Hand-over note after the visit to a kit maker that sells to schools from a catalogue.

They want a wooden motorised racing car kit that pupils of ten and up build in class and then run across the floor. They expect to sell 2,000 a year. It should look like a racing car, with a rear wing and two headlights that light while it runs. One switch starts and stops it. Driving straight is enough.

What they need:

- Finished car within 260 x 145 x 95 mm, to fit the school's storage trays, and no more than 170 g with its battery.
- 3 m from rest in under 4 s, but never faster than 2.5 m/s, because it runs among feet.
- It must run over 3 mm door strips without its underside touching them.
- Power is the 9 V block that schools stock (6LR61, 48.5 x 26.5 x 17.5 mm, studs 12.7 mm apart). One battery should last 6 hours of running. It must sit behind a closure that needs a tool.
- Pupils will hold the wheels while it is on. No part within reach of fingers may then warm by more than 45 K.
- Hands lean on it: 60 N down on the middle of the body, 30 N on the wing, 15 N on the switch.
- The classroom has wood glue, a hot-melt gun and small screwdrivers, with a teacher to help. No soldering. A dead motor lead or lamp lead must unplug.
- Indoor use, dry, on hard floors.

Price: all parts of one kit, with any tooling spread over the first year, should cost them no more than 14 dollars. They have no preference on how or where the parts are made.

**Design reasoning**

**What hands and floors ask**

The motor has little to do. At 150 g the car weighs 1.5 N, and if I allow 3% for rolling and bearing drag it needs 0.044 N at the tread. The hands decide the structure: 60 N on the body is forty times the car's own weight.

At 2,000 kits and 14 dollars I can't spread a body mould over the year. A moulded shell would also leave the pupils little to build. So the body is laser-cut plywood: one floor plate with slotted uprights, which needs no tooling. I use 2 mm sheet, with 4 mm only where a piece needs width, such as the gear, collars and motor cradle. The wood comes to roughly 58 g. In 3 mm sheet it would gain some 25 g and take the car past 170 g.

The floor includes the splitter, side pods and tail fins. Four side plates slide sideways onto its edge, each with a slit at both ends and two slots for 12 mm floor tabs. They stand 59 mm apart at the front and 67 mm at the rear, centre to centre. Three arched ribs tenon into the floor and notch over the front plates, which locks them. The wing sits on tabs of the rear plates, nose down by 15 degrees. Laser kerf and sheet thickness scatter too much for a press fit, so the joints between plates have 0.25 mm of play and are glued.

I take 40 MPa as the bending strength of the thin plywood.

- Body: each rib leg puts 30 N on the floor, and its outer edge is 8 mm from the side plate's middle. If a strip of floor as wide as the nearest 12 mm tab takes it all, the tenon's slot leaves 9.75 mm of it, so 30 x 8 / 6.5 = 37 MPa. That is close, but after 0.25 mm of sag the rib's notches rest on the side plates and relieve the floor.
- Wing: 30 N at mid-span between plates 67 mm apart gives 502 N mm. The windows leave 43.5 mm of wood at the middle, so 17 MPa. Over a wheel's outer face, 20.5 mm outside a plate, it gives 615 N mm where the tab's slot leaves 34 mm, so 27 MPa; further out the car tips over.
- Switch: it sits on the right pod, 15 mm outside the root of the arm behind the pod's window. If a 10 mm wide arm carried all 15 N, it would see 34 MPa, which is little margin. So the arm is 15 mm wide, at the expense of the window, and sees 15 x 15 / 10 = 22.5 MPa.

**Axles and wheels**

The 60 N lands near the front axle, which takes about 53 N, or 26 N a wheel. The wheel's middle is 16 mm outside the plate's middle, so a 4 mm rod sees 26 x 16 / 6.3 = 66 MPa. Bamboo should carry that; I count on 100 MPa. Steel rods would be stronger but add about 18 g, nearly all the mass I have left, so I choose sanded bamboo, sawn to 98 and 105 mm.

The rods run in waxed 4.3 mm holes in the keels of the side plates. Ball bearings would cost money to save drag that the motor can overcome. A glued 9 mm collar outside each plate leaves 0.5 mm of end play per side.

Wheels are the one piece worth a mould: 8,000 a year, against stacking and gluing five layers of plywood for each 10 mm wheel. They are polypropylene, 50 mm across, with 1.5 mm walls and five ribbed spokes. The blind bore is 3.9 mm, with five crush ribs standing on 3.7 mm, so that a thin rod is gripped too.

**Getting a small motor down to walking pace**

With 50 mm wheels, 2.5 m/s is 955 rpm at the axle. The door strip limits the gear. At module 1, 41 teeth measure 42.2 mm over the tips and leave 3.9 mm to the ground; 43 teeth would leave 2.9. With a 9-tooth pinion that gives 4.56:1. A 10,000 rpm motor would then drive the car at 5.7 m/s. A second gear stage would cure that but adds a shaft, two bearings and two gears to align. I take a slow winding instead: 3,500 rpm unloaded, which gives 2.0 m/s.

Rated torque of 0.5 mN m, through the ratio and 80% efficiency, gives 1.8 mN m at the axle. The drag needs 0.044 N x 25 mm = 1.1. At standstill battery and fuse leave 87% of the 9 V, and 2.4 mN m at the motor becomes 7.6, or 0.30 N at the tread. The car settles at about 1.7 m/s with a time constant near 1 s, so 3 m takes 3 / 1.7 + 1 = 2.8 s.

Nine teeth need a profile shift, and I take 0.4. The gear gets the opposite shift, so the centres stay at 25 mm. I add 0.1 mm, since the car's weight lifts the axle in its holes, and take 0.3 mm of backlash off the gear's teeth. The pinion is bought in acetal, 6 mm wide against the gear's 4, so it covers the gear over its end play.

Pupils can't set gear centres by eye. The motor's 6 mm boss therefore sits in a plywood plate, two M2 screws hold its face, and the plate's foot stands on the floor. A C-shaped cradle backs the can. Hot-melt would creep on a warm motor, so none goes there.

**The battery and its leads**

On top of the floor the block would push the ribs up, since their arches clear only 10.5 mm. Under the floor it must lie flat: on edge, with the gap above it and a 2 mm lid, it would touch the ground. Flat and lengthwise, it leaves the lid 9 mm up and the lowest bay edge at 6.5 mm.

Two walls guide the battery. A bar stops it in front and a leg of the cradle behind. A 3.5 mm foam pad, squeezed to 2.5, presses it on the lid. The lid has a tongue at the front and one M2.5 screw into a nut in the cradle's leg.

The snap's red lead goes first to a resettable fuse that holds 50 mA and trips by 100. The latching push button follows, then motor and lamps in parallel. Two white LEDs in series with 330 ohms take 9 mA. The motor takes about 30 mA running. Blocked, it draws 7.8 V / 77 ohms = 0.10 A, or 0.8 W.

Motor, button and lamps end in plugs of two, three and four ways, so none fits another's socket. All joints are soldered or crimped before packing. Five clips hold the leads under the floor.

**Building it**

1. Glue the cradle into the floor and the lid's nut into its leg, then the bay with its loom, the pad and the clips under the floor.
2. Screw the motor to its plate, press on the pinion, lower both into the gear window and slide them into place.
3. Add side plates with lamps, then flags, ribs, wing and badge, and let the frame set.
4. Turn the car over and rest the gear on the pinion. Two offcuts of 4 mm sheet against the window's edge set its position.
5. Push each axle through from the right, glue the gear's hub and the left collars, and press on the left wheels.
6. Glue on the button, plug in the leads, fit battery and lid.

The axles go in after the frame has set, so the keels can have plain closed holes. Once glued, axles and gear don't come out again, nor does the motor, whose pinion won't pass through its plate; battery and plugs do.

**Check**

- Size: met, 233 x 128 x 82 mm of 260 x 145 x 95, without the nose lip, which must stay within the 260.
- Mass: met by estimate, 150 g of 170, without the nose lip and its backing, which must stay within the other 20.
- 3 m in 4 s: 2.8 s calculated, to be tested, as the drag is my allowance.
- Top speed: met, 2.0 m/s even unloaded, or 2.1 on a fresh block's 9.6 V, against 2.5.
- Door strip: clearance met, 3.9 mm under the gear for a 3 mm strip. The wheels climb a strip on the car's momentum, which is to be tested; from a standstill against one, the motor is too weak, so the kit maker has to say whether a run-up is enough.
- Running time: 0.55 Ah / 0.039 A = 14 h, which leaves room for an aged battery. Met by calculation.
- Battery closure: met, one screw.
- Wheels held: a rise of some 30 K estimated for the motor, to be tested. The blocked current is close to the fuse's trip point, so I don't rely on the fuse for this. If it does trip, it runs at about 100 °C, as fuses of this kind do, so the floor is closed above it and no finger reaches it while the lid is on. The battery is drawn out by its sides, at a scallop in each wall. How warm the wood around the fuse becomes is also to be tested.
- 60 N and 30 N: the sections above hold on paper; to be tested on a glued car. The 30 N acts some 11 mm behind the rear axle, so it also tips the car back onto its tail, whose fins have to be worked out for that.
- 15 N on the switch: the 15 mm arm holds on paper, at 22.5 of 40 MPa; to be tested.
- Classroom tools: building needs no soldering, and the leads unplug. But the motor's leads are soldered to it and its plate is glued in, so a dead one can be unplugged and not easily replaced: missed for the motor. The motor must have tags that its leads push on to, so that a dead lead comes off at both ends; whether this winding is sold with them, and at what price, has to be asked. Pressing on a wheel may take about 100 N, and twice that on a tight one, so it needs a bench and the teacher; to be tested with a class.
- Cost: not costed, so the 14 dollars aren't shown; all parts, and the mould spread over 2,000 kits, have to be priced before release. Untooled plywood, a single mould, bamboo axles and one gear stage serve it.

Two weak spots remain. The loosest wheel may hold only about 21 N against a pull once the plastic has crept; how far its 7 mm bore must grow toward the collar has to be worked out, along with the force to press it on. And a head-on hit at full speed carries 0.22 J (half of 0.15 kg x 1.7²), which can crack the thin splitter. I keep the outline, but broken plywood cuts, so the nose needs a soft lip; its depth has to be worked out for 0.30 J (half of 0.15 kg x 2.0²), since the drag may be less than I allow, and tested, within the 27 mm of length still free. So has its backing, as the floor's 2 mm edge alone would cut into foam.

Not yet drawn in the model below, and all needed before release:

- for fingers and feet: the nose lip with its backing
- for the wheels' hold: their longer bores
- for the brief: the push-on motor tags

design.py (build123d, millimetres) builds the pieces and their assembly, and ends with product, the parts list, where each made piece names the folder of its shop programs. Its other words: bodies: what moves as one, the first standing still; joins: how the copies of a body hold; joints: a tree, each at 0 in the pose drawn; after: joints that move first; holds_by: the pair that keeps a setting, or hand, or load; lifted: off the floor for this move; couples: gears, screws, belts and cables; rolls: how it runs on the floor; cables: drawn only; order: each copy with the way it comes from, and how far; show: about six seconds of the product at work; comes_out: pulls right out; along: threaded on before the wire is fixed; yearly: how many are made in a year; spec: the ratings, loads, sizes and flows of such a product; drives: what moves each axis. Part 1 of 2:

FILE: design.py
"""Motorised kit: laser-cut plywood plates, slotted and glued, one motor geared 41:9 to the rear axle."""
from math import acos, cos, degrees, pi, radians, sin, sqrt, tan

from build123d import *


# ---- Sheet and fits
PLY = 2
THICK_PLY = 4
PLAY = 0.25  # in every laser-cut slot and glued bore, for the beam's scatter and the sheet's thickness
CORNER = 1  # on the outer corners that a hand meets
TAB_LEAD = 0.4  # chamfer on the corners of every tab

# ---- Axes: the nose points to -y, y = 0 lies midway between the axles
WHEELBASE = 105
WHEEL_D = 50
AXLE_Y = WHEELBASE / 2
AXLE_Z = WHEEL_D / 2
FLOOR_TOP = 33
FLOOR_UNDER = FLOOR_TOP - PLY

# ---- Floor: its right half as (x, y), or (x, y, corner radius)
FRONT_HALF, FRONT_BAY = 28.5, (-82.5, -24)  # the front side plates lie against this edge, between splitter and pod
REAR_HALF, REAR_BAY = 32.5, (20.5, 84)  # the rear ones between pod and tail fin
TAB = 12
FRONT_TABS, REAR_TABS = (-66, -34), (32, 72)
SPLITTER = [(0, -123, 3), (28, -107.5, 6), (37.5, -114.5, 4), (51.5, -100.5, CORNER), (51.5, FRONT_BAY[0], CORNER)]
SPLITTER_WINDOW = [(0, -112.5, 6), (24, -99.5, 5), (30.5, -104.5, 2), (38, -91.5, 0.5)]
POD = [(35.5, FRONT_BAY[1]), (54.5, 0, CORNER), (54.5, 20, CORNER), (46, 20, CORNER), (42.5, 16.5), (REAR_HALF + PLY, 16.5), (REAR_HALF + PLY, REAR_BAY[0])]
POD_WINDOW = [(35.5, -8.5), (43.8, 1.5), (35.5, 1.5)]  # the arm behind it, 15 wide, carries the switch
TAIL_FIN = [(63, REAR_BAY[1], CORNER), (63, 94.5, CORNER), (52, 110, CORNER), (28, 110, CORNER), (23.5, 102)]
FIN_WINDOW = [(38, 93), (55, 93), (50, 102), (38, 102)]
VENT = [(0, -16.5, 3), (21.5, 0, 1.5)]  # two triangles, from the middle of their rear edge
VENT_Y, VENT_PITCH, VENTS = -46.8, 23.8, 2  # none over the battery bay: a tripped fuse is hot
GEAR_WINDOW_X, GEAR_WINDOW_Y = (-28, -12), (31, 77.5)  # its front edge stands 1 mm clear of the teeth
LEAD_NOTCH_AT, LEAD_NOTCH = (24, -76), 3  # open to the edge, so that the finished lamp leads are laid in behind the discs

# ---- Side plates, as (y, z)
AXLE_PLAY = 0.3  # the axles run in waxed holes
KEEL_Z, KEEL_HALF = 18.5, 8  # the keel round each axle
FRONT_X, REAR_X = FRONT_HALF + PLY / 2, REAR_HALF + PLY / 2
FRONT_ENDS, FRONT_TOP = (-88.5, -9.5), 45
FRONT_CREST = [(FRONT_ENDS[0], 39), (-86.5, 41), (-71, FRONT_TOP), (-64, FRONT_TOP), (-50, 48.5), (-46, FRONT_TOP), (FRONT_ENDS[1], FRONT_TOP)]
FRONT_HEEL, FRONT_TOE_Z = (-19, 28), 20  # under the floor
FRONT_WINDOW = [(-76, 36, 0.5), (-22, 36, 1), (-24, 41.5, 1), (-62, 41.5, 1), (-76, 38, 0.5)]
REAR_ENDS, REAR_NOSE_Z = (8, 90), 35.5
REAR_WAIST, REAR_TOE = (86, 56), (12.5, 28)
REAR_WINDOWS = [[(18, 37, 1.5), (60, 37, 1.5), (43, 58, 1.5)], [(67, 39, 1.5), (82, 39, 1.5), (78, 66, 1.5), (50, 59, 1.5)]]

# ---- Wing: its right half, from the middle of the front edge
WING_AT, WING_TILT = (38, 64), 15  # (y, z) of the front edge's underside; nose down
WING = [(47.5, 0, CORNER), (64, 19, CORNER), (64, 62, CORNER), (53.5, 62, CORNER), (45.5, 45), (0, 62, CORNER)]
WING_FRONT_WINDOW = [(0, 4), (24.5, 16.5), (24.5, 25.5), (0, 13.5)]
WING_REAR_WINDOW = [(0, 42), (23.5, 31.5), (23.5, 40), (0, 51)]
WING_TIP_WINDOW = [(46, 10), (57, 26.5), (57, 44.5), (46, 28.5)]
WING_TAB, WING_TAB_AT = 15, 37
WING_SEAT, FIN_TIP = (3, 60), 3.5  # the side plate's top edge along the wing; depth of its tip
BADGE, BADGE_AT = (36, 20.5), 27.5

# ---- Ribs: the right half, from the floor
RIB_Y, RIB_PITCH, RIBS = -13.5, 27.5, 3  # front face of the rearmost
RIB_HALF, RIB_HEIGHT, RIB_TIP, RIB_UNDER = 36, 25, 15, 10.5
RIB_LEG, RIB_ARMPIT = (12, 21.5), 13
RIB_CHIN = [(27, RIB_UNDER), (32, RIB_UNDER, 5), (RIB_HALF, RIB_TIP - 1)]
RIB_TENON, RIB_TENON_X = 6.5, sum(RIB_LEG) / 2

# ---- Headlights
LAMP_Y, LAMP_HEIGHT = -85.5, 17.5  # front face of the disc; its centre above the floor
LAMP_D, LAMP_STEM, LAMP_LAP = 17, 7, 4
LAMP_HOLE = 4.3  # for the sleeved legs
LED_D, LED_FLANGE, LED_RIM, LED_LENGTH = 5, 5.8, 1, 8.6  # T-1 3/4
LED_PITCH, LED_LEG, LED_WIRE = 2.54, 4, 0.5
SLEEVE_D, SLEEVE_L = 1.4, 4.5  # shrunk over each leg and its solder joint

# ---- Crossed flags: one flag as (out from its pole, up the pole), from the crossing
FLAGS_Y, FLAG_LEAN = -4.5, 21.5
POLE, POLE_W = (-11, 26), 1.8  # the poles end over the snap
FLAG_FOLD, FLAG_FLY, FLAG_HOIST, FLAG_FOOT = 14, 28, 17, 5.5
CHEQUER, CHEQUER_HOLE, CHEQUER_ROWS, CHEQUER_COLUMNS = 2.5, 1.6, 6, 10

# ---- Axles and wheels
AXLE_D, AXLE_CHAMFER = 4, 0.3  # sanded bamboo rod
SEAT_GRIP = 0.1  # the wheels' bores are so much tighter
CRUSH_GRIP, CRUSH_RIB_D = 0.3, 0.8  # round crush ribs in the bore, one behind each spoke: their crests grip the thinnest rod too
FRONT_WHEEL_X, REAR_WHEEL_X = 40.5, 44  # inner faces
WHEEL_W, WHEEL_WALL, WHEEL_EDGE, DRAFT = 10, 1.5, 0.8, 1
HUB_D, HUB_SEAT, HUB_LEAD = 6.6, 7, 0.4
SPOKES, SPOKE_W, SPOKE_ROOT_D, SPOKE_RING_D, SPOKE_CORNER, SHUT_OFF = 5, 5, 15, 42, 2, 5
SPOKE_RIB, SPOKE_RIB_H, ROOT_FILLET = 0.9, 3, 0.4
FRONT_AXLE = 2 * (FRONT_WHEEL_X + WHEEL_W - WHEEL_WALL)
REAR_AXLE = 2 * (REAR_WHEEL_X + WHEEL_W - WHEEL_WALL)
COLLAR_D, END_PLAY = 9, 0.5  # at each side, set before the collars are glued

# ---- Drive
MODULE, PINION_TEETH, GEAR_TEETH = 1, 9, 41
PRESSURE_ANGLE, SHIFT, DEDENDUM, BACKLASH = 20, 0.4, 1.4, 0.3  # the backlash comes off the gear
MESH_SPREAD = 0.1  # added to the centres, since the car's weight lifts the axle in its holes
RATIO = GEAR_TEETH / PINION_TEETH
GEAR_X = GEAR_WINDOW_X[0] + 2 * THICK_PLY + END_PLAY  # its left face
GEAR_BORE = 3.9  # drilled: a press fit that centres and squares it, while its glued hub locks it
GEAR_HUB_D = 7.5
PINION_W, PINION_BORE = 6, 1.92  # wider than the gear and its end play; pressed on the 2 mm motor shaft
MOTOR_X, MOTOR_Z = GEAR_WINDOW_X[1] + PLY, AXLE_Z + MODULE * (PINION_TEETH + GEAR_TEETH) / 2 + MESH_SPREAD  # front face, shaft
MOTOR_D, MOTOR_L, MOTOR_CAP, MOTOR_EDGE = 24.4, 12.3, 2.5, 0.9  # frame size 300
MOTOR_BOSS, MOTOR_BOSS_H, SHAFT_D, SHAFT_L, SHAFT_INSIDE = 6, 1.2, 2, 10, 2
MOTOR_DIMPLE, MOTOR_DIMPLE_AT = (1.5, 0.4), 6.5  # two stakes in the can, which keep its magnet; from the front face
PINION_X = MOTOR_X - SHAFT_L  # flush with the shaft's end
MOTOR_TAG, MOTOR_TAG_PITCH = (2.4, 0.4, 2.5), 16
MOTOR_SCREW, MOTOR_SCREW_PITCH, MOTOR_SCREW_DEPTH = 2, 17, 3  # its front threads
MOTOR_LEAN = 70  # the line of its threads and tags, forward from upright
MOTOR_RPM, MOTOR_TORQUE, MOTOR_STALL = 3500, 0.0005, 0.0024  # the slow winding, 77 ohms for 9 V; N m
GEAR_EFFICIENCY, SUPPLY_SAG = 0.8, 0.87  # wooden teeth; what battery and fuse leave of the 9 V at standstill
MOTOR_HEIGHT = MOTOR_Z - FLOOR_TOP
MOTOR_PLATE = [(15, -MOTOR_HEIGHT), (12, 1, 5), (-2, 9, 5), (-14, 6.5, 4), (-3, -MOTOR_HEIGHT)]  # (y, z) from the shaft
MOTOR_PLATE_TENON, MOTOR_PLATE_TENON_AT = 8, 9  # in a notch of the gear window's edge
BOSS_PLAY, SCREW_PLAY = 0.1, 0.4
CRADLE_X, CRADLE_D, CRADLE_MOUTH = -5.5, 33, 40  # left face; half the angle that is open at the top
CRADLE_TENON, CRADLE_LEG, CRADLE_TENON_AT = 8, 10, 9  # behind and before the shaft; the front one goes on down as the battery's rear stop

# ---- Push button on the pod
SWITCH_AT, SWITCH = (50.5, 9), (8, 9, 5)
SWITCH_BASE, SWITCH_STEP = 3.5, 0.3  # its cover stands back from its base
BUTTON_D, BUTTON_OUT, BUTTON_TRAVEL, BUTTON_FOOT, BUTTON_LIP = 4.5, 3, 1.5, (5.5, 0.8), 0.8
BUTTON_LATCHED, BUTTON_PLAY = 1, 0.1
SWITCH_TAG, SWITCH_TAG_Z, SWITCH_TAG_ROOT = (2.5, 6, 0.3), 1.2, (4.5, 0.8)

# ---- Battery, IEC 6LR61, lengthwise under the floor
BATTERY_W, BATTERY_D, BATTERY_CASE, BATTERY_H, BATTERY_CORNER = 26.5, 17.5, 46.2, 48.5, 2.2
SNAP_PITCH, SNAP_STUD, SNAP_SOCKET = 12.7, 5.8, 8.6
BAY_PLAY, LEAD_GAP = 0.5, 2.5  # at its sides and ends; above it, for the pad and the motor's leads
BATTERY_Y = AXLE_Y - CRADLE_TENON_AT - CRADLE_LEG / 2 - BAY_PLAY  # its base
BATTERY_Z = FLOOR_UNDER - LEAD_GAP - BATTERY_D / 2
PAD, PAD_Y = (14, 20, 3.5), 15  # foam, as thick as it is sold; the lid squeezes it to the gap

CLIP = (26, 13, 5.5)
RIVET_HEAD, RIVET_SHANK, RIVET_BORE, RIVET_FLANGE, RIVET_T = 5, 3, 1.8, 7, 0.5
RIVET_WELL = (6, 1)  # the heads lie under the snap's back, where nothing straight can bridge them
CLIP_BACK = BATTERY_Y - BATTERY_CASE - CLIP[2]

# ---- Battery bay, as (y, z): a pocket that opens downward, with a room for the loom before the snap
BAY_HALF = BATTERY_W / 2 + BAY_PLAY
BAY_ENDS, BAY_JOINT, BAY_BAR = (-30.5, 30), 8, 2.5  # the finger at each front corner; the bar under the lid's tongue
BAY_TENON, BAY_TENON_Y = 12, 4  # the flags cover the tenons
BAY_FINGER_D, BAY_FINGER_Y, BAY_LEAD_Y = 16, 10, 21  # a scallop to grip the battery by; where the motor's leads leave
LID_TOP = BATTERY_Z - BATTERY_D / 2
LID_UNDER = LID_TOP - PLY
BAY_MIDDLE = (LID_UNDER + FLOOR_UNDER) / 2
STOP_Y, STOP_TOP, STOP_ARCH = CLIP_BACK - BAY_PLAY - THICK_PLY, 18.5, (8, 3.5)  # front face; the snap's leads pass under its arch
STOP_TAB, STOP_TAB_Z = 4, 14.5
LID_TONGUE, LID_TONGUE_L, LID_TAIL = 14, 4, 18
LID_SCREW, LID_SCREW_L, LID_SCREW_PITCH, LID_NUT, LID_NUT_ABOVE = 2.5, 8, 0.45, (5, 2), 3  # M2.5; its nut lies in a slot of the cradle's leg
LID_SCREW_AT = (CRADLE_X + THICK_PLY / 2, AXLE_Y - CRADLE_TENON_AT)
PAN_HEADS = {2: (4, 1.6), 2.5: (5, 2.1)}  # ISO 7045

# ---- Loom: wire-to-wire connectors of the PH 2.0 pattern in the bay's walls
PH_PITCH, PH_END, PH_LENGTH, PH_HEIGHT = 2, 1.95, 10, 4.8
PH_WALL, PH_DEPTH, PH_KEY, PH_KEYWAY, PH_CRIMP = 0.5, 4.8, 1, 1.1, (1, 2)
PLUG_OUT, PLUG_GRIP = 2, 0.06
WAYS = {"Motor": 2, "Switch": 3, "Lamp": 4}  # no two plugs are alike
SIDE_SOCKET = (-23.3, 14.5)  # y, and the sill that the motor's and the switch's socket stand on
LAMP_SOCKET, LAMP_SOCKET_OUT = (3.5, 25.5), 2  # x, z; before the front wall
FUSE, FUSE_LEG = (8, 9, 3.5), 1  # in its sleeve
RESISTOR_D, RESISTOR_L = 2, 4.5  # in its sleeve

# ---- Leads, and the clips that pinch them to the floor's underside
WIRE_D, BATTERY_WIRE_D = 1, 1.4
PINCH, LEAD_CLIP_FOOT, LEAD_CLIP_FINGER = 0.8, 6, (4, 2)
SIDE_CLIP_X = BAY_HALF + PLY + LEAD_CLIP_FOOT / 2 + LEAD_CLIP_FINGER[0]  # one finger butts on the bay; the other holds the leads, open to the car's side
LEAD_CLIPS = {"motor": (-SIDE_CLIP_X, 6, 0), "switch": (SIDE_CLIP_X, -9, 0), "lamps": (LAMP_SOCKET[0], -43, 0),
              "left lamp": (-8, -63, -25), "right lamp": (11.5, -63, 25)}  # x, y, turn

ON_BASE = (Align.CENTER, Align.CENTER, Align.MIN)
HANGING = (Align.CENTER, Align.CENTER, Align.MAX)


# ---- Sketch helpers
def outline(points):
    """A face through points (x, y), rounded where a point has a radius as its third value."""
    if sum(a[0] * b[1] - a[1] * b[0] for a, b in zip(points, points[1:] + points[:1])) < 0:
        points = points[::-1]  # anticlockwise, so that the face looks up
    with BuildSketch(mode=Mode.PRIVATE) as face:
        with BuildLine():
            Polyline(*[p[:2] for p in points], close=True)
        make_face()
        for x, y, radius in (p for p in points if len(p) == 3):
            fillet(face.vertices().sort_by_distance((x, y, 0))[0], radius)
    return face.sketch


def mirrored(points):
    return [(-x, *rest) for x, *rest in reversed(points)]


def both_halves(points):
    return points + mirrored([p for p in points if p[0]])


def tab(length):
    """The corners (along, out) of a tab that goes through one sheet."""
    return [(-length / 2, 0), (-length / 2, PLY - TAB_LEAD), (TAB_LEAD - length / 2, PLY), (length / 2 - TAB_LEAD, PLY), (length / 2, PLY - TAB_LEAD), (length / 2, 0)]


def tabbed_edge(x, bay, tabs):
    """The floor's edge along a side plate, with its tabs."""
    return [(x, bay[0]), *[(x + out, y + along) for y in tabs for along, out in tab(TAB)], (x, bay[1])]


def on_wing(along, above=0):
    """(y, z) of a place measured from the wing's front edge and underside."""
    tilt = radians(WING_TILT)
    return WING_AT[0] + along * cos(tilt) - above * sin(tilt), WING_AT[1] + along * sin(tilt) + above * cos(tilt)


def polar(radius, angle):
    return radius * cos(radians(angle)), radius * sin(radians(angle))


def spur_teeth(teeth, shift, thinning=0):
    """An involute spur wheel with a tooth on +x; each flank is an arc through three points of the involute."""
    pitch, pressure = MODULE * teeth / 2, radians(PRESSURE_ANGLE)
    base, tip, root = pitch * cos(pressure), pitch + MODULE * (1 + shift), pitch - MODULE * (DEDENDUM - shift)
    thickness = MODULE * (pi / 2 + 2 * shift * tan(pressure)) - thinning

    def half(radius):
        angle = acos(base / radius)
        return degrees(thickness / (2 * pitch) + tan(pressure) - pressure - tan(angle) + angle)

    flank, step = (base, (base + tip) / 2, tip), 360 / teeth
    with BuildSketch(mode=Mode.PRIVATE) as wheel:
        with BuildLine():
            for at in (k * step for k in range(teeth)):
                for side in (-1, 1):
                    Line(polar(root, at + side * half(base)), polar(base, at + side * half(base)))
                    ThreePointArc(*[polar(r, at + side * half(r)) for r in flank])
                CenterArc((0, 0), tip, at - half(tip), 2 * half(tip))
                CenterArc((0, 0), root, at + half(base), step - 2 * half(base))
        make_face()
    return wheel.sketch


def socket_width(name):
    return (WAYS[name] - 1) * PH_PITCH + 2 * PH_END


def socket_ways(name):
    return [(k - (WAYS[name] - 1) / 2) * PH_PITCH for k in range(WAYS[name])]


def motor_screws():
    """(y, z) from the motor's shaft."""
    return [polar(side * MOTOR_SCREW_PITCH / 2, 90 + MOTOR_LEAN) for side in (1, -1)]


# ---- Frame and body
def make_floor():
    half = SPLITTER + tabbed_edge(FRONT_HALF, FRONT_BAY, FRONT_TABS) + POD + tabbed_edge(REAR_HALF, REAR_BAY, REAR_TABS) + TAIL_FIN
    with BuildPart() as floor:
        with BuildSketch():
            add(outline(both_halves(half)))
            add(outline(both_halves(SPLITTER_WINDOW)), mode=Mode.SUBTRACT)
            for window in (POD_WINDOW, FIN_WINDOW):
                add([outline(window), outline(mirrored(window))], mode=Mode.SUBTRACT)
            vent = outline(both_halves(VENT))
            with Locations(*[(0, VENT_Y - k * VENT_PITCH) for k in range(VENTS)]):
                add(vent, mode=Mode.SUBTRACT)
            with Locations((GEAR_WINDOW_X[0], GEAR_WINDOW_Y[0])):
                Rectangle(GEAR_WINDOW_X[1] - GEAR_WINDOW_X[0], GEAR_WINDOW_Y[1] - GEAR_WINDOW_Y[0], align=Align.MIN, mode=Mode.SUBTRACT)
            with Locations((GEAR_WINDOW_X[1], AXLE_Y + MOTOR_PLATE_TENON_AT)):
                Rectangle(2 * PLY, MOTOR_PLATE_TENON + PLAY, mode=Mode.SUBTRACT)
            for side, length in ((-1, CRADLE_LEG), (1, CRADLE_TENON)):
                with Locations((CRADLE_X + THICK_PLY / 2, AXLE_Y + side * CRADLE_TENON_AT)):
                    Rectangle(THICK_PLY + PLAY, length + PLAY, mode=Mode.SUBTRACT)
            with Locations((0, RIB_Y + PLY / 2 - RIB_PITCH)), GridLocations(2 * RIB_TENON_X, RIB_PITCH, 2, RIBS):
                Rectangle(RIB_TENON + PLAY, PLY + PLAY, mode=Mode.SUBTRACT)
            with Locations((0, BAY_TENON_Y)), GridLocations(2 * BAY_HALF + PLY, 0, 2, 1):
                Rectangle(PLY + PLAY, BAY_TENON + PLAY, mode=Mode.SUBTRACT)
            with Locations((0, LEAD_NOTCH_AT[1])), GridLocations(2 * FRONT_HALF, 0, 2, 1):
                SlotOverall(2 * (FRONT_HALF - LEAD_NOTCH_AT[0]), LEAD_NOTCH, mode=Mode.SUBTRACT)
        extrude(amount=PLY)
    return floor.part


def side_plate(profile, windows, bay, tabs, axle_y):
    """A side plate slides sideways on to the floor: a slit at each end, a slot for each tab, the axle's hole in the keel."""
    level = FLOOR_UNDER + (PLY + PLAY) / 2  # the floor lies on the slots' lower edges
    with BuildSketch(mode=Mode.PRIVATE) as side:
        add(outline(profile))
        add([outline(window) for window in windows], mode=Mode.SUBTRACT)
        for y, away in ((bay[0] + PLAY, Align.MAX), (bay[1] - PLAY, Align.MIN)):
            with Locations((y, level)):
                Rectangle(2 * TAB, PLY + PLAY, align=(away, Align.CENTER), mode=Mode.SUBTRACT)
        with Locations(*[(y, level) for y in tabs]):
            Rectangle(TAB + PLAY, PLY + PLAY, mode=Mode.SUBTRACT)
        with Locations((axle_y, AXLE_Z)):
            Circle((AXLE_D + AXLE_PLAY) / 2, mode=Mode.SUBTRACT)
    return side.sketch


def make_front_side():
    nose, tail = FRONT_ENDS
    keel = [(tail, FLOOR_TOP), (FRONT_HEEL[0], FLOOR_TOP), FRONT_HEEL, (-AXLE_Y + KEEL_HALF, KEEL_Z, 10), (-AXLE_Y - KEEL_HALF, KEEL_Z, 10), (nose, FRONT_TOE_Z, CORNER)]
    with BuildPart() as side:
        with BuildSketch():
            add(side_plate(FRONT_CREST + keel, [FRONT_WINDOW], FRONT_BAY, FRONT_TABS, -AXLE_Y))
            with Locations((LAMP_Y + PLY / 2, FLOOR_TOP + LAMP_LAP)):  # cross-lap for the lamp holder
                Rectangle(PLY + PLAY, LAMP_HEIGHT, align=(Align.CENTER, Align.MIN), mode=Mode.SUBTRACT)
        extrude(amount=PLY)
    return side.part


def make_rear_side():
    nose, tail = REAR_ENDS
    keel = [(nose, FLOOR_TOP), (REAR_TOE[0], FLOOR_TOP), REAR_TOE, (AXLE_Y - KEEL_HALF, KEEL_Z, 10), (AXLE_Y + KEEL_HALF, KEEL_Z, 10), (tail, REAR_TOE[1], CORNER)]
    fin = [(tail, REAR_NOSE_Z), (*REAR_WAIST, 20), (*on_wing(WING_SEAT[1], -FIN_TIP), CORNER), (*on_wing(WING_SEAT[1]), CORNER)]
    seat = [*[on_wing(WING_TAB_AT - along, out) for along, out in tab(WING_TAB)], on_wing(WING_SEAT[0]), (nose, REAR_NOSE_Z)]
    with BuildPart() as side:
        with BuildSketch():
            add(side_plate(keel + fin + seat, REAR_WINDOWS, REAR_BAY, REAR_TABS, AXLE_Y))
        extrude(amount=PLY)
    return side.part


def make_wing():
    with BuildPart() as wing:
        with BuildSketch():
            add(outline(both_halves(WING)))
            for chevron in (WING_FRONT_WINDOW, WING_REAR_WINDOW):
                add(outline(both_halves(chevron)), mode=Mode.SUBTRACT)
            add([outline(WING_TIP_WINDOW), outline(mirrored(WING_TIP_WINDOW))], mode=Mode.SUBTRACT)
            with Locations((-REAR_X, WING_TAB_AT), (REAR_X, WING_TAB_AT)):
                Rectangle(PLY + PLAY, WING_TAB + PLAY, mode=Mode.SUBTRACT)
        extrude(amount=PLY)
    return wing.part


def make_badge():
    with BuildPart() as badge:
        with BuildSketch():
            Ellipse(BADGE[0] / 2, BADGE[1] / 2)
        extrude(amount=PLY)
    return badge.part


def make_rib():
    inner, outer = RIB_LEG
    half = [(inner, RIB_UNDER), (inner, 0), (outer, 0), (outer, RIB_ARMPIT), *RIB_CHIN, (RIB_HALF, RIB_TIP)]
    tenon = outline(tab(RIB_TENON))
    with BuildPart() as rib:
        with BuildSketch():
            with BuildLine():
                ThreePointArc((RIB_HALF, RIB_TIP), (0, RIB_HEIGHT), (-RIB_HALF, RIB_TIP))
                Line((-RIB_HALF, RIB_TIP), (RIB_HALF, RIB_TIP))
            make_face()
            add(outline(both_halves(half)))
            with GridLocations(2 * RIB_TENON_X, 0, 2, 1):
                add(tenon, rotation=180)
            with Locations((0, FRONT_TOP - FLOOR_TOP + PLAY)), GridLocations(2 * FRONT_X, 0, 2, 1):  # the notches lock the side plates
                Rectangle(PLY + PLAY, RIB_UNDER, align=(Align.CENTER, Align.MAX), mode=Mode.SUBTRACT)
        extrude(amount=PLY)
    return rib.part


def make_lamp_holder():
    with BuildPart() as holder:
        with BuildSketch():
            Rectangle(LAMP_STEM, LAMP_HEIGHT, align=(Align.CENTER, Align.MIN))
            Rectangle(PLY + PLAY, 2 * LAMP_LAP, mode=Mode.SUBTRACT)
            with Locations((0, LAMP_HEIGHT)):
                Circle(LAMP_D / 2)
                Circle(LAMP_HOLE / 2, mode=Mode.SUBTRACT)
        extrude(amount=PLY)
    return holder.part


def make_flags():
    """Two chequered flags on crossed poles; the fly of each hangs one square lower."""
    head = FLAG_FOOT + FLAG_HOIST
    cloth = [(0, FLAG_FOOT), (FLAG_FOLD - 1, FLAG_FOOT), (FLAG_FOLD, FLAG_FOOT - CHEQUER), (FLAG_FLY, FLAG_FOOT - CHEQUER),
             (FLAG_FLY, head - CHEQUER), (FLAG_FOLD + 0.5, head - CHEQUER), (FLAG_FOLD - 0.5, head), (0, head)]
    bottom = FLAG_FOOT + (FLAG_HOIST - (CHEQUER_ROWS - 1) * CHEQUER) / 2
    squares = []
    for column in range(CHEQUER_COLUMNS):
        drop = column >= CHEQUER_COLUMNS / 2
        squares += [((column + 1) * CHEQUER, bottom + row * CHEQUER) for row in range(-drop, CHEQUER_ROWS - drop) if (row + column) % 2]
    with BuildSketch() as flag:
        add(outline(cloth))
        with Locations((0, POLE[0])):
            Rectangle(POLE_W, POLE[1] - POLE[0], align=(Align.CENTER, Align.MIN))
        with Locations(*squares):
            Rectangle(CHEQUER_HOLE, CHEQUER_HOLE, mode=Mode.SUBTRACT)
    with BuildPart() as flags:
        with BuildSketch():
            add(flag.sketch, rotation=-FLAG_LEAN)
            mirror(about=Plane.YZ)
        extrude(amount=PLY, dir=(0, 0, 1))
    return flags.part


def make_bay_side():
    """A long wall of the battery bay; the motor's leads slip into the step at its upper rear corner."""
    front, rear = BAY_ENDS
    step = FLOOR_UNDER - LEAD_GAP
    wall = outline([(front, LID_UNDER, CORNER), (rear, LID_UNDER, 5), (rear, step, CORNER), (BAY_LEAD_Y, step, 0.5), (BAY_LEAD_Y, FLOOR_UNDER), (front, FLOOR_UNDER)])
    tenon = outline(tab(BAY_TENON))
    with BuildPart() as side:
        with BuildSketch():
            add(wall)
            with Locations((BAY_TENON_Y, FLOOR_UNDER)):
                add(tenon)
            with Locations((front, BAY_MIDDLE)):
                Rectangle(2 * PLY, BAY_JOINT + PLAY, mode=Mode.SUBTRACT)
            with Locations(SIDE_SOCKET):
                Rectangle(PH_HEIGHT + PLAY, socket_width("Switch") + PLAY, align=(Align.CENTER, Align.MIN), mode=Mode.SUBTRACT)
            with Locations((STOP_Y + THICK_PLY / 2, STOP_TAB_Z)):
                Rectangle(THICK_PLY + PLAY, STOP_TAB + PLAY, mode=Mode.SUBTRACT)
            with Locations((BAY_FINGER_Y, LID_UNDER)):
                Circle(BAY_FINGER_D / 2, mode=Mode.SUBTRACT)
        extrude(amount=PLY)
    return side.part


def cross_wall(bottom, top, tab_length, tab_z, corner=0):
    """A plate between the bay's sides, with a tab into each."""
    tabs = [(BAY_HALF + out, tab_z + along) for along, out in tab(tab_length)]
    return outline(both_halves([(BAY_HALF, bottom, corner) if corner else (BAY_HALF, bottom), *tabs, (BAY_HALF, top)]))


def make_bay_front():
    wall = cross_wall(LID_UNDER - BAY_BAR, FLOOR_UNDER, BAY_JOINT, BAY_MIDDLE, corner=2)
    with BuildPart() as front:
        with BuildSketch():
            add(wall)
            with Locations((0, LID_UNDER)):  # the lid's tongue lies on this slot's lower edge
                Rectangle(LID_TONGUE + BAY_PLAY, PLY + BAY_PLAY, align=(Align.CENTER, Align.MIN), mode=Mode.SUBTRACT)
            with Locations(LAMP_SOCKET):
                Rectangle(socket_width("Lamp") + PLAY, PH_HEIGHT + PLAY, mode=Mode.SUBTRACT)
        extrude(amount=PLY)
    return front.part


def make_battery_stop():
    """The bar before the snap, which takes the battery's weight in a crash."""
    bottom = LID_TOP + BAY_PLAY
    bar = cross_wall(bottom, STOP_TOP, STOP_TAB, STOP_TAB_Z)
    with BuildPart() as stop:
        with BuildSketch():
            add(bar)
            with Locations((0, bottom)):
                RectangleRounded(STOP_ARCH[0], 2 * STOP_ARCH[1], 2, mode=Mode.SUBTRACT)
        extrude(amount=THICK_PLY)
    return stop.part


def make_battery_lid():
    """It lies between the bay's sides, with a tongue in the front wall and a screw in the cradle's leg."""
    half, front, tail = BAY_HALF - PLAY, BAY_ENDS[0] + PLY + PLAY, LID_SCREW_AT[1] + CRADLE_LEG / 2
    tongue = [(LID_TONGUE / 2 - 1, front - LID_TONGUE_L, 0.5), (LID_TONGUE / 2, front - LID_TONGUE_L / 2), (LID_TONGUE / 2, front)]
    plate = outline(both_halves(tongue + [(half, front, CORNER), (half, BAY_ENDS[1], 5), (LID_TAIL / 2, tail, 3)]))
    with BuildPart() as lid:
        with BuildSketch():
            add(plate)
            with Locations(LID_SCREW_AT):
                Circle((LID_SCREW + SCREW_PLAY) / 2, mode=Mode.SUBTRACT)
        extrude(amount=PLY)
    return lid.part


def make_battery_pad():
    with BuildPart() as pad:
        Box(*PAD, align=HANGING)
    return pad.part


def make_lead_clip():
    """A tee whose foot is glued to the floor at y = 0; the leads are pushed in under its two fingers."""
    foot, (reach, depth) = LEAD_CLIP_FOOT / 2, LEAD_CLIP_FINGER
    half = [(foot, 0), (foot, -PINCH), (foot + reach - CORNER, -PINCH), (foot + reach, -PINCH - TAB_LEAD), (foot + reach, -PINCH - depth, CORNER)]
    with BuildPart() as clip:
        with BuildSketch():
            add(outline(both_halves(half)))
        extrude(amount=THICK_PLY)
    return clip.part


# ---- Drive and running gear
def make_motor_cradle():
    """A C-shaped saddle that backs the motor can; its origin is the motor's axis. Its front leg stops the battery and holds the lid's nut."""
    foot, (front, back) = LID_TOP - MOTOR_Z, (-CRADLE_TENON_AT + side * CRADLE_LEG / 2 for side in (-1, 1))
    leg = outline([(front, -MOTOR_HEIGHT), (front, foot + 2), (front + 1, foot), (back - TAB_LEAD, foot), (back, foot + TAB_LEAD), (back, -MOTOR_HEIGHT)])
    tenon = outline(tab(CRADLE_TENON))
    with BuildPart() as cradle:
        with BuildSketch():
            Circle(CRADLE_D / 2)
            Rectangle(CRADLE_D, MOTOR_HEIGHT, align=(Align.CENTER, Align.MAX))
            with Locations((CRADLE_TENON_AT, -MOTOR_HEIGHT)):
                add(tenon, rotation=180)
            add(leg)
            with Locations((-CRADLE_TENON_AT, foot)):
                Rectangle(LID_SCREW + PLAY, LID_SCREW_L - PLY + 1, align=(Align.CENTER, Align.MIN), mode=Mode.SUBTRACT)
                with Locations((0, LID_NUT_ABOVE)):
                    Rectangle(LID_NUT[0] + PLAY, LID_NUT[1] + PLAY, align=(Align.CENTER, Align.MIN), mode=Mode.SUBTRACT)
            Circle((MOTOR_D + PLAY) / 2, mode=Mode.SUBTRACT)
            add(outline([(0, 0), polar(CRADLE_D, 90 - CRADLE_MOUTH), polar(CRADLE_D, 90 + CRADLE_MOUTH)]), mode=Mode.SUBTRACT)
        extrude(amount=THICK_PLY)
    return cradle.part


def make_motor_plate():
    """The motor's face is screwed to it and centred by its boss, and its foot stands on the floor: so it fixes the gears' centres."""
    plate, tenon = outline(MOTOR_PLATE), outline(tab(MOTOR_PLATE_TENON))
    with BuildPart() as mount:
        with BuildSketch():
            add(plate)
            with Locations((MOTOR_PLATE_TENON_AT, -MOTOR_HEIGHT)):
                add(tenon, rotation=180)
            Circle((MOTOR_BOSS + BOSS_PLAY) / 2, mode=Mode.SUBTRACT)
            with Locations(*motor_screws()):
                Circle((MOTOR_SCREW + SCREW_PLAY) / 2, mode=Mode.SUBTRACT)
        extrude(amount=PLY)
    return mount.part


def make_gear():
    with BuildPart() as gear:
        with BuildSketch():
            add(spur_teeth(GEAR_TEETH, -SHIFT, BACKLASH))
        extrude(amount=THICK_PLY)
        Hole(GEAR_BORE / 2)
    return gear.part


def make_pinion():
    with BuildPart() as pinion:
        with BuildSketch():
            add(spur_teeth(PINION_TEETH, SHIFT))
        extrude(amount=PINION_W)
        Hole(PINION_BORE / 2)
        chamfer(pinion.faces().sort_by(Axis.Z)[-1].inner_wires()[0].edges(), 0.3)
    return pinion.part


def make_gear_hub():
    with BuildPart() as hub:
        with BuildSketch():
            Circle(GEAR_HUB_D / 2)
            Circle((AXLE_D + PLAY) / 2, mode=Mode.SUBTRACT)
        extrude(amount=PLY)
    return hub.part


def make_collar():
    with BuildPart() as collar:
        with BuildSketch():
            Circle(COLLAR_D / 2)
            Circle((AXLE_D + PLAY) / 2, mode=Mode.SUBTRACT)
        extrude(amount=THICK_PLY)
    return collar.part


def axle(length):
    """A plain length of rod with its edges broken."""
    with BuildPart() as rod:
        Cylinder(AXLE_D / 2, length)
        chamfer(rod.edges().filter_by(GeomType.CIRCLE), AXLE_CHAMFER)
    return rod.part


def make_front_axle():
    return axle(FRONT_AXLE)


def make_rear_axle():
    return axle(REAR_AXLE)


def wheel_blank():
    """All that lies inside the tread and the outer face."""
    with BuildPart() as blank:
        with BuildSketch():
            Circle(WHEEL_D / 2)
        extrude(amount=WHEEL_W, taper=DRAFT)
        fillet(blank.edges().sort_by(Axis.Z)[-1], WHEEL_EDGE)
    return blank.part


def make_wheel():
    """A thin rim, open toward the car at z = 0, with ribbed spokes and a blind bore with crush ribs that the axle bottoms in."""
    web = Plane.XY.offset(WHEEL_W - WHEEL_WALL)
    blank = wheel_blank()
    with BuildPart() as wheel:
        add(blank)
        with BuildSketch():
            Circle(WHEEL_D / 2 - WHEEL_WALL)
        extrude(amount=WHEEL_W - WHEEL_WALL, taper=DRAFT, mode=Mode.SUBTRACT)
        with BuildSketch(web) as windows:
            Circle(SPOKE_RING_D / 2)
            Circle(SPOKE_ROOT_D / 2, mode=Mode.SUBTRACT)
            with PolarLocations(WHEEL_D / 4, SPOKES):
                Rectangle(WHEEL_D / 2, SPOKE_W, mode=Mode.SUBTRACT)
            fillet(windows.vertices(), SPOKE_CORNER)
        extrude(amount=WHEEL_WALL, taper=SHUT_OFF, mode=Mode.SUBTRACT)
        with BuildSketch(web):
            Circle(HUB_D / 2)
        extrude(amount=-HUB_SEAT, taper=DRAFT)
        with BuildSketch(web):
            with PolarLocations(WHEEL_D / 4, SPOKES):
                Rectangle(WHEEL_D / 2 - WHEEL_WALL, SPOKE_RIB)
        extrude(amount=-SPOKE_RIB_H, taper=DRAFT)
        rib_ends = [e for e in wheel.edges() if abs(e.bounding_box().size.Z - SPOKE_RIB_H) < 0.01]
        fillet(rib_ends, ROOT_FILLET + 0.2)
        inside = [f for f in wheel.faces().filter_by(Plane.XY) if abs(f.center().Z - web.origin.Z) < 0.01]
        fillet([edge for face in inside for edge in face.outer_wire().edges()], ROOT_FILLET)
        with BuildSketch(web):
            Circle((AXLE_D - SEAT_GRIP) / 2)
        extrude(amount=-HUB_SEAT, mode=Mode.SUBTRACT)
        fillet(wheel.faces().filter_by(Plane.XY).sort_by_distance(web.origin)[0].edges(), ROOT_FILLET)
        with BuildSketch(web):
            with PolarLocations((AXLE_D - CRUSH_GRIP + CRUSH_RIB_D) / 2, SPOKES):
                Circle(CRUSH_RIB_D / 2)
        extrude(amount=-HUB_SEAT)
        with Locations(web.offset(-HUB_SEAT)):  # one lead-in for bore and ribs
            Cone(AXLE_D / 2 + HUB_LEAD, AXLE_D / 2 - HUB_LEAD, 2 * HUB_LEAD, align=ON_BASE, mode=Mode.SUBTRACT)
    return wheel.part


# ---- Screws
def pan_screw(d, length):
    """ISO 7045, with the underside of its head on z = 0."""
    head, height = PAN_HEADS[d]
    with BuildPart() as screw:
        Cylinder(head / 2, height, align=ON_BASE)
        fillet(screw.edges().sort_by(Axis.Z)[-1], height / 2)
        Cylinder(d / 2, length, align=HANGING)
        chamfer(screw.edges().sort_by(Axis.Z)[0], d / 8)
        with BuildSketch(Plane.XY.offset(height)):
            for turn in (0, 90):
                Rectangle(head / 2, d / 4, rotation=turn)
        extrude(amount=-height / 2, mode=Mode.SUBTRACT)
    return screw.part


def make_motor_screw():
    return pan_screw(MOTOR_SCREW, 2 * PLY)


def make_lid_screw():
    return pan_screw(LID_SCREW, LID_SCREW_L)


def make_lid_nut():
    with BuildPart() as nut:
        with BuildSketch():
            RegularPolygon(LID_NUT[0] / 2, 6, major_radius=False)
        extrude(amount=LID_NUT[1])
        Hole(LID_SCREW / 2)
    return nut.part


# ---- Electrics
def ph_socket(name):
    """Its back, where the leads enter, lies on z = 0 and its mouth looks along +z; its ways lie along x."""
    with BuildPart() as socket:
        Box(socket_width(name), PH_HEIGHT, PH_LENGTH, align=ON_BASE)
        with Locations((0, 0, PH_LENGTH)):
            Box(socket_width(name) - 2 * PH_WALL, PH_HEIGHT - 2 * PH_WALL, PH_DEPTH, align=HANGING, mode=Mode.SUBTRACT)
            Box(PH_KEYWAY, PH_HEIGHT, PH_DEPTH, align=(Align.CENTER, Align.MIN, Align.MAX), mode=Mode.SUBTRACT)
        with GridLocations(PH_PITCH, 0, WAYS[name], 1):
            Cylinder(PH_CRIMP[0] / 2, PH_CRIMP[1], align=ON_BASE, mode=Mode.SUBTRACT)
    return socket.part


def ph_plug(name):
    """A housing with its key and friction lock, in its socket's coordinates."""
    with BuildPart() as plug:
        with Locations((0, 0, PH_LENGTH)):
            Box(socket_width(name) - 2 * PH_WALL + PLUG_GRIP, PH_HEIGHT - 2 * PH_WALL + PLUG_GRIP, PH_DEPTH, align=HANGING)
            Box(PH_KEY, PH_HEIGHT / 2, PH_DEPTH, align=(Align.CENTER, Align.MIN, Align.MAX))
            Box(socket_width(name), PH_HEIGHT - PH_WALL, PLUG_OUT, align=ON_BASE)
    return plug.part


def make_motor_socket():
    return ph_socket("Motor")


def make_motor_plug():
    return ph_plug("Motor")


def make_lamp_socket():
    return ph_socket("Lamp")


def make_lamp_plug():
    return ph_plug("Lamp")


def make_switch_socket():
    return ph_socket("Switch")


def make_switch_plug():
    return ph_plug("Switch")


def make_fuse():
    """A leaded resettable fuse in a sleeve: one leg is crimped in a way of a socket, the other is bent back to the battery's lead."""
    with BuildPart() as fuse:
        with Locations((0, 0, -FUSE_LEG)):
            Box(FUSE[2], FUSE[0], FUSE[1], align=HANGING)
            fillet(fuse.edges().filter_by(Axis.X), FUSE[0] / 3)
            fillet(fuse.faces().filter_by(Axis.X).edges(), FUSE[2] / 3)
            Cylinder(PH_CRIMP[0] / 2, FUSE_LEG + PH_CRIMP[1], align=ON_BASE)
    return fuse.part


def make_resistor():
    """A sleeved resistor whose legs are crimped in two neighbouring ways of a socket."""
    with BuildPart() as resistor:
        with Locations((0, 0, -RESISTOR_D)):
            Cylinder(RESISTOR_D / 2, RESISTOR_L, rotation=(0, 90, 0))
            fillet(resistor.edges().filter_by(GeomType.CIRCLE), RESISTOR_D / 4)
            with GridLocations(PH_PITCH, 0, 2, 1):
                Cylinder(PH_CRIMP[0] / 2, RESISTOR_D + PH_CRIMP[1], align=ON_BASE)
    return resistor.part


def make_motor():
    """Round can with its front face on z = 0 and the shaft toward +z."""
    with BuildPart() as motor:
        Cylinder(MOTOR_D / 2, MOTOR_L - MOTOR_CAP, align=HANGING)
        fillet(motor.edges().sort_by(Axis.Z)[-1], MOTOR_EDGE)
        Cylinder(MOTOR_D / 2 - 0.5, MOTOR_L, align=HANGING)  # end cap
        Cylinder(MOTOR_BOSS / 2, MOTOR_BOSS_H, align=ON_BASE)
        Cylinder(SHAFT_D / 2 + 0.02, 2 * SHAFT_INSIDE + 0.1, mode=Mode.SUBTRACT)
        with GridLocations(0, MOTOR_SCREW_PITCH, 1, 2):
            Hole(MOTOR_SCREW / 2, MOTOR_SCREW_DEPTH)
        with Locations((0, 0, -MOTOR_DIMPLE_AT)), PolarLocations(MOTOR_D / 2, 2):
            Cylinder(MOTOR_DIMPLE[0] / 2, 2 * MOTOR_DIMPLE[1], rotation=(0, 90, 0), mode=Mode.SUBTRACT)
        with Locations((0, 0, -MOTOR_L)):
            Cylinder(MOTOR_BOSS / 2, MOTOR_BOSS_H, align=HANGING)  # rear bush
            with GridLocations(0, MOTOR_TAG_PITCH, 1, 2):
                Box(*MOTOR_TAG, align=HANGING)
    return motor.part


def make_motor_shaft():
    with BuildPart() as shaft:
        with Locations((0, 0, -SHAFT_INSIDE)):
            Cylinder(SHAFT_D / 2, SHAFT_L + SHAFT_INSIDE, align=ON_BASE)
        chamfer(shaft.edges().sort_by(Axis.Z)[-1], 0.3)
    return shaft.part


def make_switch():
    with BuildPart() as switch:
        Box(*SWITCH[:2], SWITCH_BASE, align=ON_BASE)
        Box(SWITCH[0] - 2 * SWITCH_STEP, SWITCH[1] - 2 * SWITCH_STEP, SWITCH[2], align=ON_BASE)
        chamfer(switch.edges().group_by(Axis.Z)[-1], 0.4)
        with Locations((0, 0, SWITCH[2])):
            Hole((BUTTON_D + BUTTON_PLAY) / 2, BUTTON_LIP)
        with Locations((0, 0, SWITCH[2] - BUTTON_LIP)):
            Cylinder((BUTTON_FOOT[0] + BUTTON_PLAY) / 2, BUTTON_FOOT[1] + BUTTON_TRAVEL, align=HANGING, mode=Mode.SUBTRACT)
    return switch.part


def make_button():
    with BuildPart() as button:
        with Locations((0, 0, SWITCH[2] - BUTTON_LIP)):
            Cylinder(BUTTON_D / 2, BUTTON_LIP + BUTTON_OUT, align=ON_BASE)
            Cylinder(BUTTON_FOOT[0] / 2, BUTTON_FOOT[1], align=HANGING)
        fillet(button.edges().sort_by(Axis.Z)[-1], 0.6)
    return button.part


def make_switch_terminal():
    with BuildPart() as tag:
        with BuildSketch(Plane.XY.offset(SWITCH_TAG_Z)) as blade:
            with Locations((0, SWITCH[1] / 2)):
                Rectangle(*SWITCH_TAG[:2], align=(Align.CENTER, Align.MIN))
                Rectangle(*SWITCH_TAG_ROOT, align=(Align.CENTER, Align.MIN))
            fillet(blade.vertices().group_by(Axis.Y)[-1], 1)
            with Locations((0, SWITCH[1] / 2 + SWITCH_TAG[1] - 1.5)):
                Circle(0.6, mode=Mode.SUBTRACT)
        extrude(amount=SWITCH_TAG[2])
    return tag.part


def make_led():
    with BuildPart() as led:
        Cylinder(LED_FLANGE / 2, LED_RIM, align=ON_BASE)
        Cylinder(LED_D / 2, LED_LENGTH - LED_D / 2, align=ON_BASE)
        with Locations((0, 0, LED_LENGTH - LED_D / 2)):
            Sphere(LED_D / 2, arc_size1=0, align=ON_BASE)
        with GridLocations(LED_PITCH, 0, 2, 1):
            Box(LED_WIRE, LED_WIRE, LED_LEG, align=HANGING)
    return led.part


def make_lamp_sleeve():
    with BuildPart() as sleeve:
        Cylinder(SLEEVE_D / 2, SLEEVE_L, align=HANGING)
        Hole(LED_WIRE / sqrt(2) - 0.02)
    return sleeve.part


def make_battery():
    with BuildPart() as battery:
        Box(BATTERY_W, BATTERY_D, BATTERY_CASE, align=ON_BASE)
        fillet(battery.edges().filter_by(Axis.Z), BATTERY_CORNER)
        chamfer(battery.edges().group_by(Axis.Z)[0] + battery.edges().group_by(Axis.Z)[-1], 0.5)
        with BuildSketch(Plane.XY.offset(BATTERY_CASE)):
            add(snap_terminals())
        extrude(amount=BATTERY_H - BATTERY_CASE)
    return battery.part


def snap_terminals():
    with BuildSketch(mode=Mode.PRIVATE) as terminals:
        with Locations((SNAP_PITCH / 2, 0)):
            Circle(SNAP_STUD / 2)  # plus
        with Locations((-SNAP_PITCH / 2, 0)):
            RegularPolygon(SNAP_SOCKET / 2, 6)  # minus
            Circle(SNAP_STUD / 2, mode=Mode.SUBTRACT)
    return terminals.sketch


def make_battery_clip():
    """The snap's plastic body, with its open side on z = 0."""
    with BuildPart() as clip:
        Box(*CLIP, align=ON_BASE)
        fillet(clip.edges().filter_by(Axis.Z), 5)
        fillet(clip.edges().group_by(Axis.Z)[-1], 1.2)
        with BuildSketch():
            add(snap_terminals())
        extrude(amount=BATTERY_H - BATTERY_CASE, mode=Mode.SUBTRACT)
        with GridLocations(SNAP_PITCH, 0, 2, 1):
            with Locations((0, 0, CLIP[2])):
                CounterBoreHole(RIVET_SHANK / 2, RIVET_WELL[0] / 2, RIVET_WELL[1])
            Cylinder(RIVET_FLANGE / 2, BATTERY_H - BATTERY_CASE + RIVET_T, align=ON_BASE, mode=Mode.SUBTRACT)
    return clip.part


def make_clip_contact():
    """One of the snap's two press studs, riveted through its body; the cup that grips the terminal is left out."""
    with BuildPart() as contact:
        with Locations((0, 0, CLIP[2] - RIVET_WELL[1])):
            Cylinder(RIVET_HEAD / 2, RIVET_T, align=ON_BASE)
        fillet(contact.edges().sort_by(Axis.Z)[-1], RIVET_T * 0.8)
        with Locations((0, 0, BATTERY_H - BATTERY_CASE)):
            Cylinder(RIVET_FLANGE / 2, RIVET_T, align=ON_BASE)
            Cylinder(RIVET_SHANK / 2, CLIP[2] - RIVET_WELL[1] - BATTERY_H + BATTERY_CASE, align=ON_BASE)
        Hole(RIVET_BORE / 2)
    return contact.part


# ---- Places
def lengthwise(x, y=0, z=0):
    """A plate that stands along the car, or a part whose axis lies across it."""
    return Pos(x, y, z) * Plane.YZ.location


def crosswise(x, y, z):
    """A plate that stands across the car with its back at y, or a part that points forward."""
    return Pos(x, y, z) * Plane.XZ.location

SIDES = (-1, 1)
OUTWARD = {-1: Rot(0, 0, 180) * Plane.YZ.location, 1: Plane.YZ.location}
WING_PLACE = Pos(0, *WING_AT) * Rot(WING_TILT, 0, 0)
MOTOR_PLACE = Pos(MOTOR_X, AXLE_Y, MOTOR_Z) * OUTWARD[-1] * Rot(0, 0, -MOTOR_LEAN)
SWITCH_PLACE = Pos(*SWITCH_AT, FLOOR_TOP)
BATTERY_PLACE = crosswise(0, BATTERY_Y, BATTERY_Z)
CLIP_PLACE = BATTERY_PLACE * Pos(0, 0, BATTERY_CASE)
SOCKET_PLACES = {  # the two in the sides stand on edge, with their first way lowest
    **{name: Pos(s * BAY_HALF, SIDE_SOCKET[0], SIDE_SOCKET[1] + socket_width(name) / 2) * OUTWARD[s] * Rot(0, 0, 90) for name, s in (("Motor", -1), ("Switch", 1))},
    "Lamp": crosswise(LAMP_SOCKET[0], BAY_ENDS[0] - LAMP_SOCKET_OUT + PH_LENGTH, LAMP_SOCKET[1]),
}

if __name__ == "__main__":
    front_side, rear_side, rib, holder, bay_side = make_front_side(), make_rear_side(), make_rib(), make_lamp_holder(), make_bay_side()
    wheel, collar, led, sleeve, tag = make_wheel(), make_collar(), make_led(), make_lamp_sleeve(), make_switch_terminal()
    lead_clip, motor_screw, contact = make_lead_clip(), make_motor_screw(), make_clip_contact()
    wheel_seats = [(s, x, y) for x, y in ((FRONT_WHEEL_X, -AXLE_Y), (REAR_WHEEL_X, AXLE_Y)) for s in SIDES]
    collar_seats = [(s, x + PLY + END_PLAY, y) for x, y in ((FRONT_HALF, -AXLE_Y), (REAR_HALF, AXLE_Y)) for s in SIDES]
    lamp_seats = [crosswise(s * FRONT_X, LAMP_Y, FLOOR_TOP + LAMP_HEIGHT) for s in SIDES]
    assembly = Compound(children=[
        Pos(0, 0, FLOOR_UNDER) * make_floor(),  # Floor-1
        *[lengthwise(s * FRONT_X - PLY / 2) * front_side for s in SIDES],  # Front side
        *[lengthwise(s * REAR_X - PLY / 2) * rear_side for s in SIDES],  # Rear side
        *[crosswise(0, RIB_Y + PLY - k * RIB_PITCH, FLOOR_TOP) * rib for k in range(RIBS)],  # Rib
        WING_PLACE * make_wing(),  # Wing-1
        WING_PLACE * Pos(0, BADGE_AT, PLY) * make_badge(),  # Badge-1
        Pos(0, FLAGS_Y, FLOOR_TOP) * make_flags(),  # Flags-1
        *[crosswise(s * FRONT_X, LAMP_Y + PLY, FLOOR_TOP) * holder for s in SIDES],  # Lamp holder
        *[seat * led for seat in lamp_seats],  # LED
        *[seat * Pos(s * LED_PITCH / 2, 0) * sleeve for seat in lamp_seats for s in SIDES],  # Lamp sleeve
        lengthwise(CRADLE_X, AXLE_Y, MOTOR_Z) * make_motor_cradle(),  # Motor cradle-1
        lengthwise(MOTOR_X - PLY, AXLE_Y, MOTOR_Z) * make_motor_plate(),  # Motor plate-1
        MOTOR_PLACE * make_motor(),  # Motor-1
        MOTOR_PLACE * make_motor_shaft(),  # Motor shaft-1
        *[MOTOR_PLACE * Pos(0, s * MOTOR_SCREW_PITCH / 2, PLY) * motor_screw for s in SIDES],  # Motor screw
        lengthwise(PINION_X, AXLE_Y, MOTOR_Z) * Rot(0, 0, 90) * make_pinion(),  # Pinion-1
        lengthwise(GEAR_X, AXLE_Y, AXLE_Z) * Rot(0, 0, 90) * make_gear(),  # Gear-1
        lengthwise(GEAR_X + THICK_PLY, AXLE_Y, AXLE_Z) * make_gear_hub(),  # Gear hub-1
        lengthwise(0, -AXLE_Y, AXLE_Z) * make_front_axle(),  # Front axle-1
        lengthwise(0, AXLE_Y, AXLE_Z) * make_rear_axle(),  # Rear axle-1
        *[Pos(s * x, y, AXLE_Z) * OUTWARD[s] * collar for s, x, y in collar_seats],  # Collar
        *[Pos(s * x, y, AXLE_Z) * OUTWARD[s] * wheel for s, x, y in wheel_seats],  # Wheel
        SWITCH_PLACE * make_switch(),  # Switch-1
        SWITCH_PLACE * make_button(),  # Button-1
        *[SWITCH_PLACE * Rot(0, 0, turn) * tag for turn in (0, 180)],  # Switch terminal
        SOCKET_PLACES["Motor"] * make_motor_socket(),  # Motor socket-1
        SOCKET_PLACES["Motor"] * make_motor_plug(),  # Motor plug-1
        SOCKET_PLACES["Lamp"] * make_lamp_socket(),  # Lamp socket-1
        SOCKET_PLACES["Lamp"] * make_lamp_plug(),  # Lamp plug-1
        SOCKET_PLACES["Lamp"] * make_resistor(),  # Resistor-1
        SOCKET_PLACES["Switch"] * make_switch_socket(),  # Switch socket-1
        SOCKET_PLACES["Switch"] * make_switch_plug(),  # Switch plug-1
        SOCKET_PLACES["Switch"] * Pos(socket_ways("Switch")[0], 0) * make_fuse(),  # Fuse-1
        *[Pos(x, y, FLOOR_UNDER) * Rot(0, 0, turn) * crosswise(0, THICK_PLY / 2, 0) * lead_clip for x, y, turn in LEAD_CLIPS.values()],  # Lead clip
        *[lengthwise(s * (BAY_HALF + PLY / 2) - PLY / 2) * bay_side for s in SIDES],  # Bay side
        crosswise(0, BAY_ENDS[0] + PLY, 0) * make_bay_front(),  # Bay front-1
        crosswise(0, STOP_Y + THICK_PLY, 0) * make_battery_stop(),  # Battery stop-1
        Pos(0, PAD_Y, FLOOR_UNDER) * make_battery_pad(),  # Battery pad-1
        Pos(0, 0, LID_UNDER) * make_battery_lid(),  # Battery lid-1
        Pos(*LID_SCREW_AT, LID_UNDER) * Rot(180, 0, 0) * make_lid_screw(),  # Lid screw-1
        Pos(*LID_SCREW_AT, LID_TOP + LID_NUT_ABOVE) * make_lid_nut(),  # Lid nut-1
        BATTERY_PLACE * make_battery(),  # Battery-1
        CLIP_PLACE * make_battery_clip(),  # Battery clip-1
        *[CLIP_PLACE * Pos(s * SNAP_PITCH / 2, 0) * contact for s in SIDES],  # Clip contact
    ])

# ---- Harness
UP, DOWN, LEFT, RIGHT, FORWARD, BACK = (0, 0, 1), (0, 0, -1), (-1, 0, 0), (1, 0, 0), (0, -1, 0), (0, 1, 0)
RUN_Z = FLOOR_UNDER - LEAD_GAP / 2  # leads run close under the floor, above the axles and the battery
COIL_R = 3 * BATTERY_WIRE_D


def lead(colour, *points, d=WIRE_D, starts_on="frame"):
    return {"d": d, "finish": f"{colour} plastic", "through": [["frame" if k else starts_on, list(at), list(way)] for k, (at, way) in enumerate(points)]}


def at_way(name, way, out=0):
    """Where a lead meets a way of a socket's back, or so far out along it."""
    return tuple((SOCKET_PLACES[name] * Pos(socket_ways(name)[way], 0, out)).position)


def at_plug(name, way):
    return at_way(name, way, PH_LENGTH + PLUG_OUT)


def pinched(clip, side, rank):
    """A lead's way forward through a clip, which squeezes its insulation: the first (0) or second (1) lead under the finger on that side."""
    x, y, turn = LEAD_CLIPS[clip]
    (dx, dy), way = polar(side * (LEAD_CLIP_FOOT / 2 + (0.7 + 1.2 * rank) * WIRE_D), turn), (*polar(1, turn - 90), 0)
    return [((x + dx + along * way[0], y + dy + along * way[1], FLOOR_UNDER - PINCH / 2), way) for along in (-THICK_PLY / 2, THICK_PLY / 2)]


def to_side_plug(name, side, way):
    """From under the floor down beside the bay, and round into a plug in its wall."""
    x, y, z = at_plug(name, way)
    return [((x + side * 3.5, y + 4.5, z + 2.5), (0, -1, -0.9)), ((x, y, z), (-side, 0, 0))]


def motor_lead(colour, rank):
    """From its tag round the front of the cradle, down through the corner of the gear window, over the battery and out of the bay to its plug."""
    (y, z), gap = polar((0.5 - rank) * MOTOR_TAG_PITCH, 90 + MOTOR_LEAN), 1.2 * rank
    x, drop = MOTOR_X + MOTOR_L + MOTOR_TAG[2] / 2, (GEAR_WINDOW_X[1] - 0.7, GEAR_WINDOW_Y[0] + 1.7 + gap)
    start = (x, AXLE_Y + y - 0.4, MOTOR_Z + z - MOTOR_TAG[0] / 2), (0, -0.35, -1)
    bow = [((x, 50, 41), (0, -1, -0.2)), ((2.2, 37, 37.5), (-0.45, -1, -0.2))] if rank else [((x + 1, 39, 42), (-0.1, -0.7, -0.7))]
    front = ((-4.5, 33.3 + gap, 37), (-1, 0, 0)), ((drop[0] + 3.6, drop[1], 36.4), (-1, 0.1, -0.1))
    under = ((drop[0] + gap, GEAR_WINDOW_Y[0] - 2.5, RUN_Z - 0.3), (0.15 * rank, -1, 0)), ((-BAY_HALF - PLY, BAY_LEAD_Y + 3.5 - gap, RUN_Z), (-1, -0.6, 0))
    return lead(colour, start, *bow, *front, ((*drop, FLOOR_TOP - 0.3), DOWN), *under, *pinched("motor", -1, 1 - rank), *to_side_plug("Motor", -1, rank))


def switch_lead(end):
    """The rear terminal's lead goes over the pod's edge and back under its arm, the front one's through the pod's window."""
    x, y = SWITCH_AT
    tag = (x - SWITCH_TAG[0] / 2, y + end * (SWITCH[1] / 2 + SWITCH_TAG[1] - 1), FLOOR_TOP + SWITCH_TAG_Z + SWITCH_TAG[2] / 2)
    if end > 0:
        pod = [((45, 19.8, 34.6), (-1, 0.4, -0.1)), ((40.8, 19.6, 31.4), (-0.5, -0.5, -0.8)), ((38.5, 15, 29), (-0.5, -1, 0)), ((31, 8.5, RUN_Z), (-1, -0.7, 0))]
    else:
        pod = [((44, 0, 36), (-1, 0.1, 0)), ((38.6, -0.8, 32), (-0.7, -0.2, -0.7)), ((32.5, -2, 29.6), (-1, -0.3, 0.1))]
    return lead("red", (tag, LEFT), *pod, *pinched("switch", 1, end < 0), *to_side_plug("Switch", 1, 2 * (end > 0)))


def lamp_lead(colour, side, rank):
    """From its plug forward under the triangles and over the axle, up through the floor's notch and into the sleeve on a leg of the LED."""
    notch = (side * (LEAD_NOTCH_AT[0] + 1.5 + 1.2 * rank), LEAD_NOTCH_AT[1] + 0.8 * (rank - 0.5))
    leg = (side * (FRONT_X + (rank - 0.5) * LED_PITCH), LAMP_Y + LED_LEG, FLOOR_TOP + LAMP_HEIGHT)
    behind_axle, before_axle = pinched("lamps", side, rank), pinched("left lamp" if side < 0 else "right lamp", side, rank)
    return lead(colour, (at_plug("Lamp", (1 - rank, 2 + rank)[side > 0]), FORWARD), *behind_axle, *before_axle,
                ((notch[0] - 4.5 * side, notch[1] + 1.5, 27.6), (side, -0.5, 0)), ((*notch, FLOOR_UNDER + 1), UP),
                ((notch[0] + 0.6 * side, LEAD_NOTCH_AT[1] - 0.5, FRONT_TOP), (0.15 * side, 0, 1)), (leg, FORWARD))
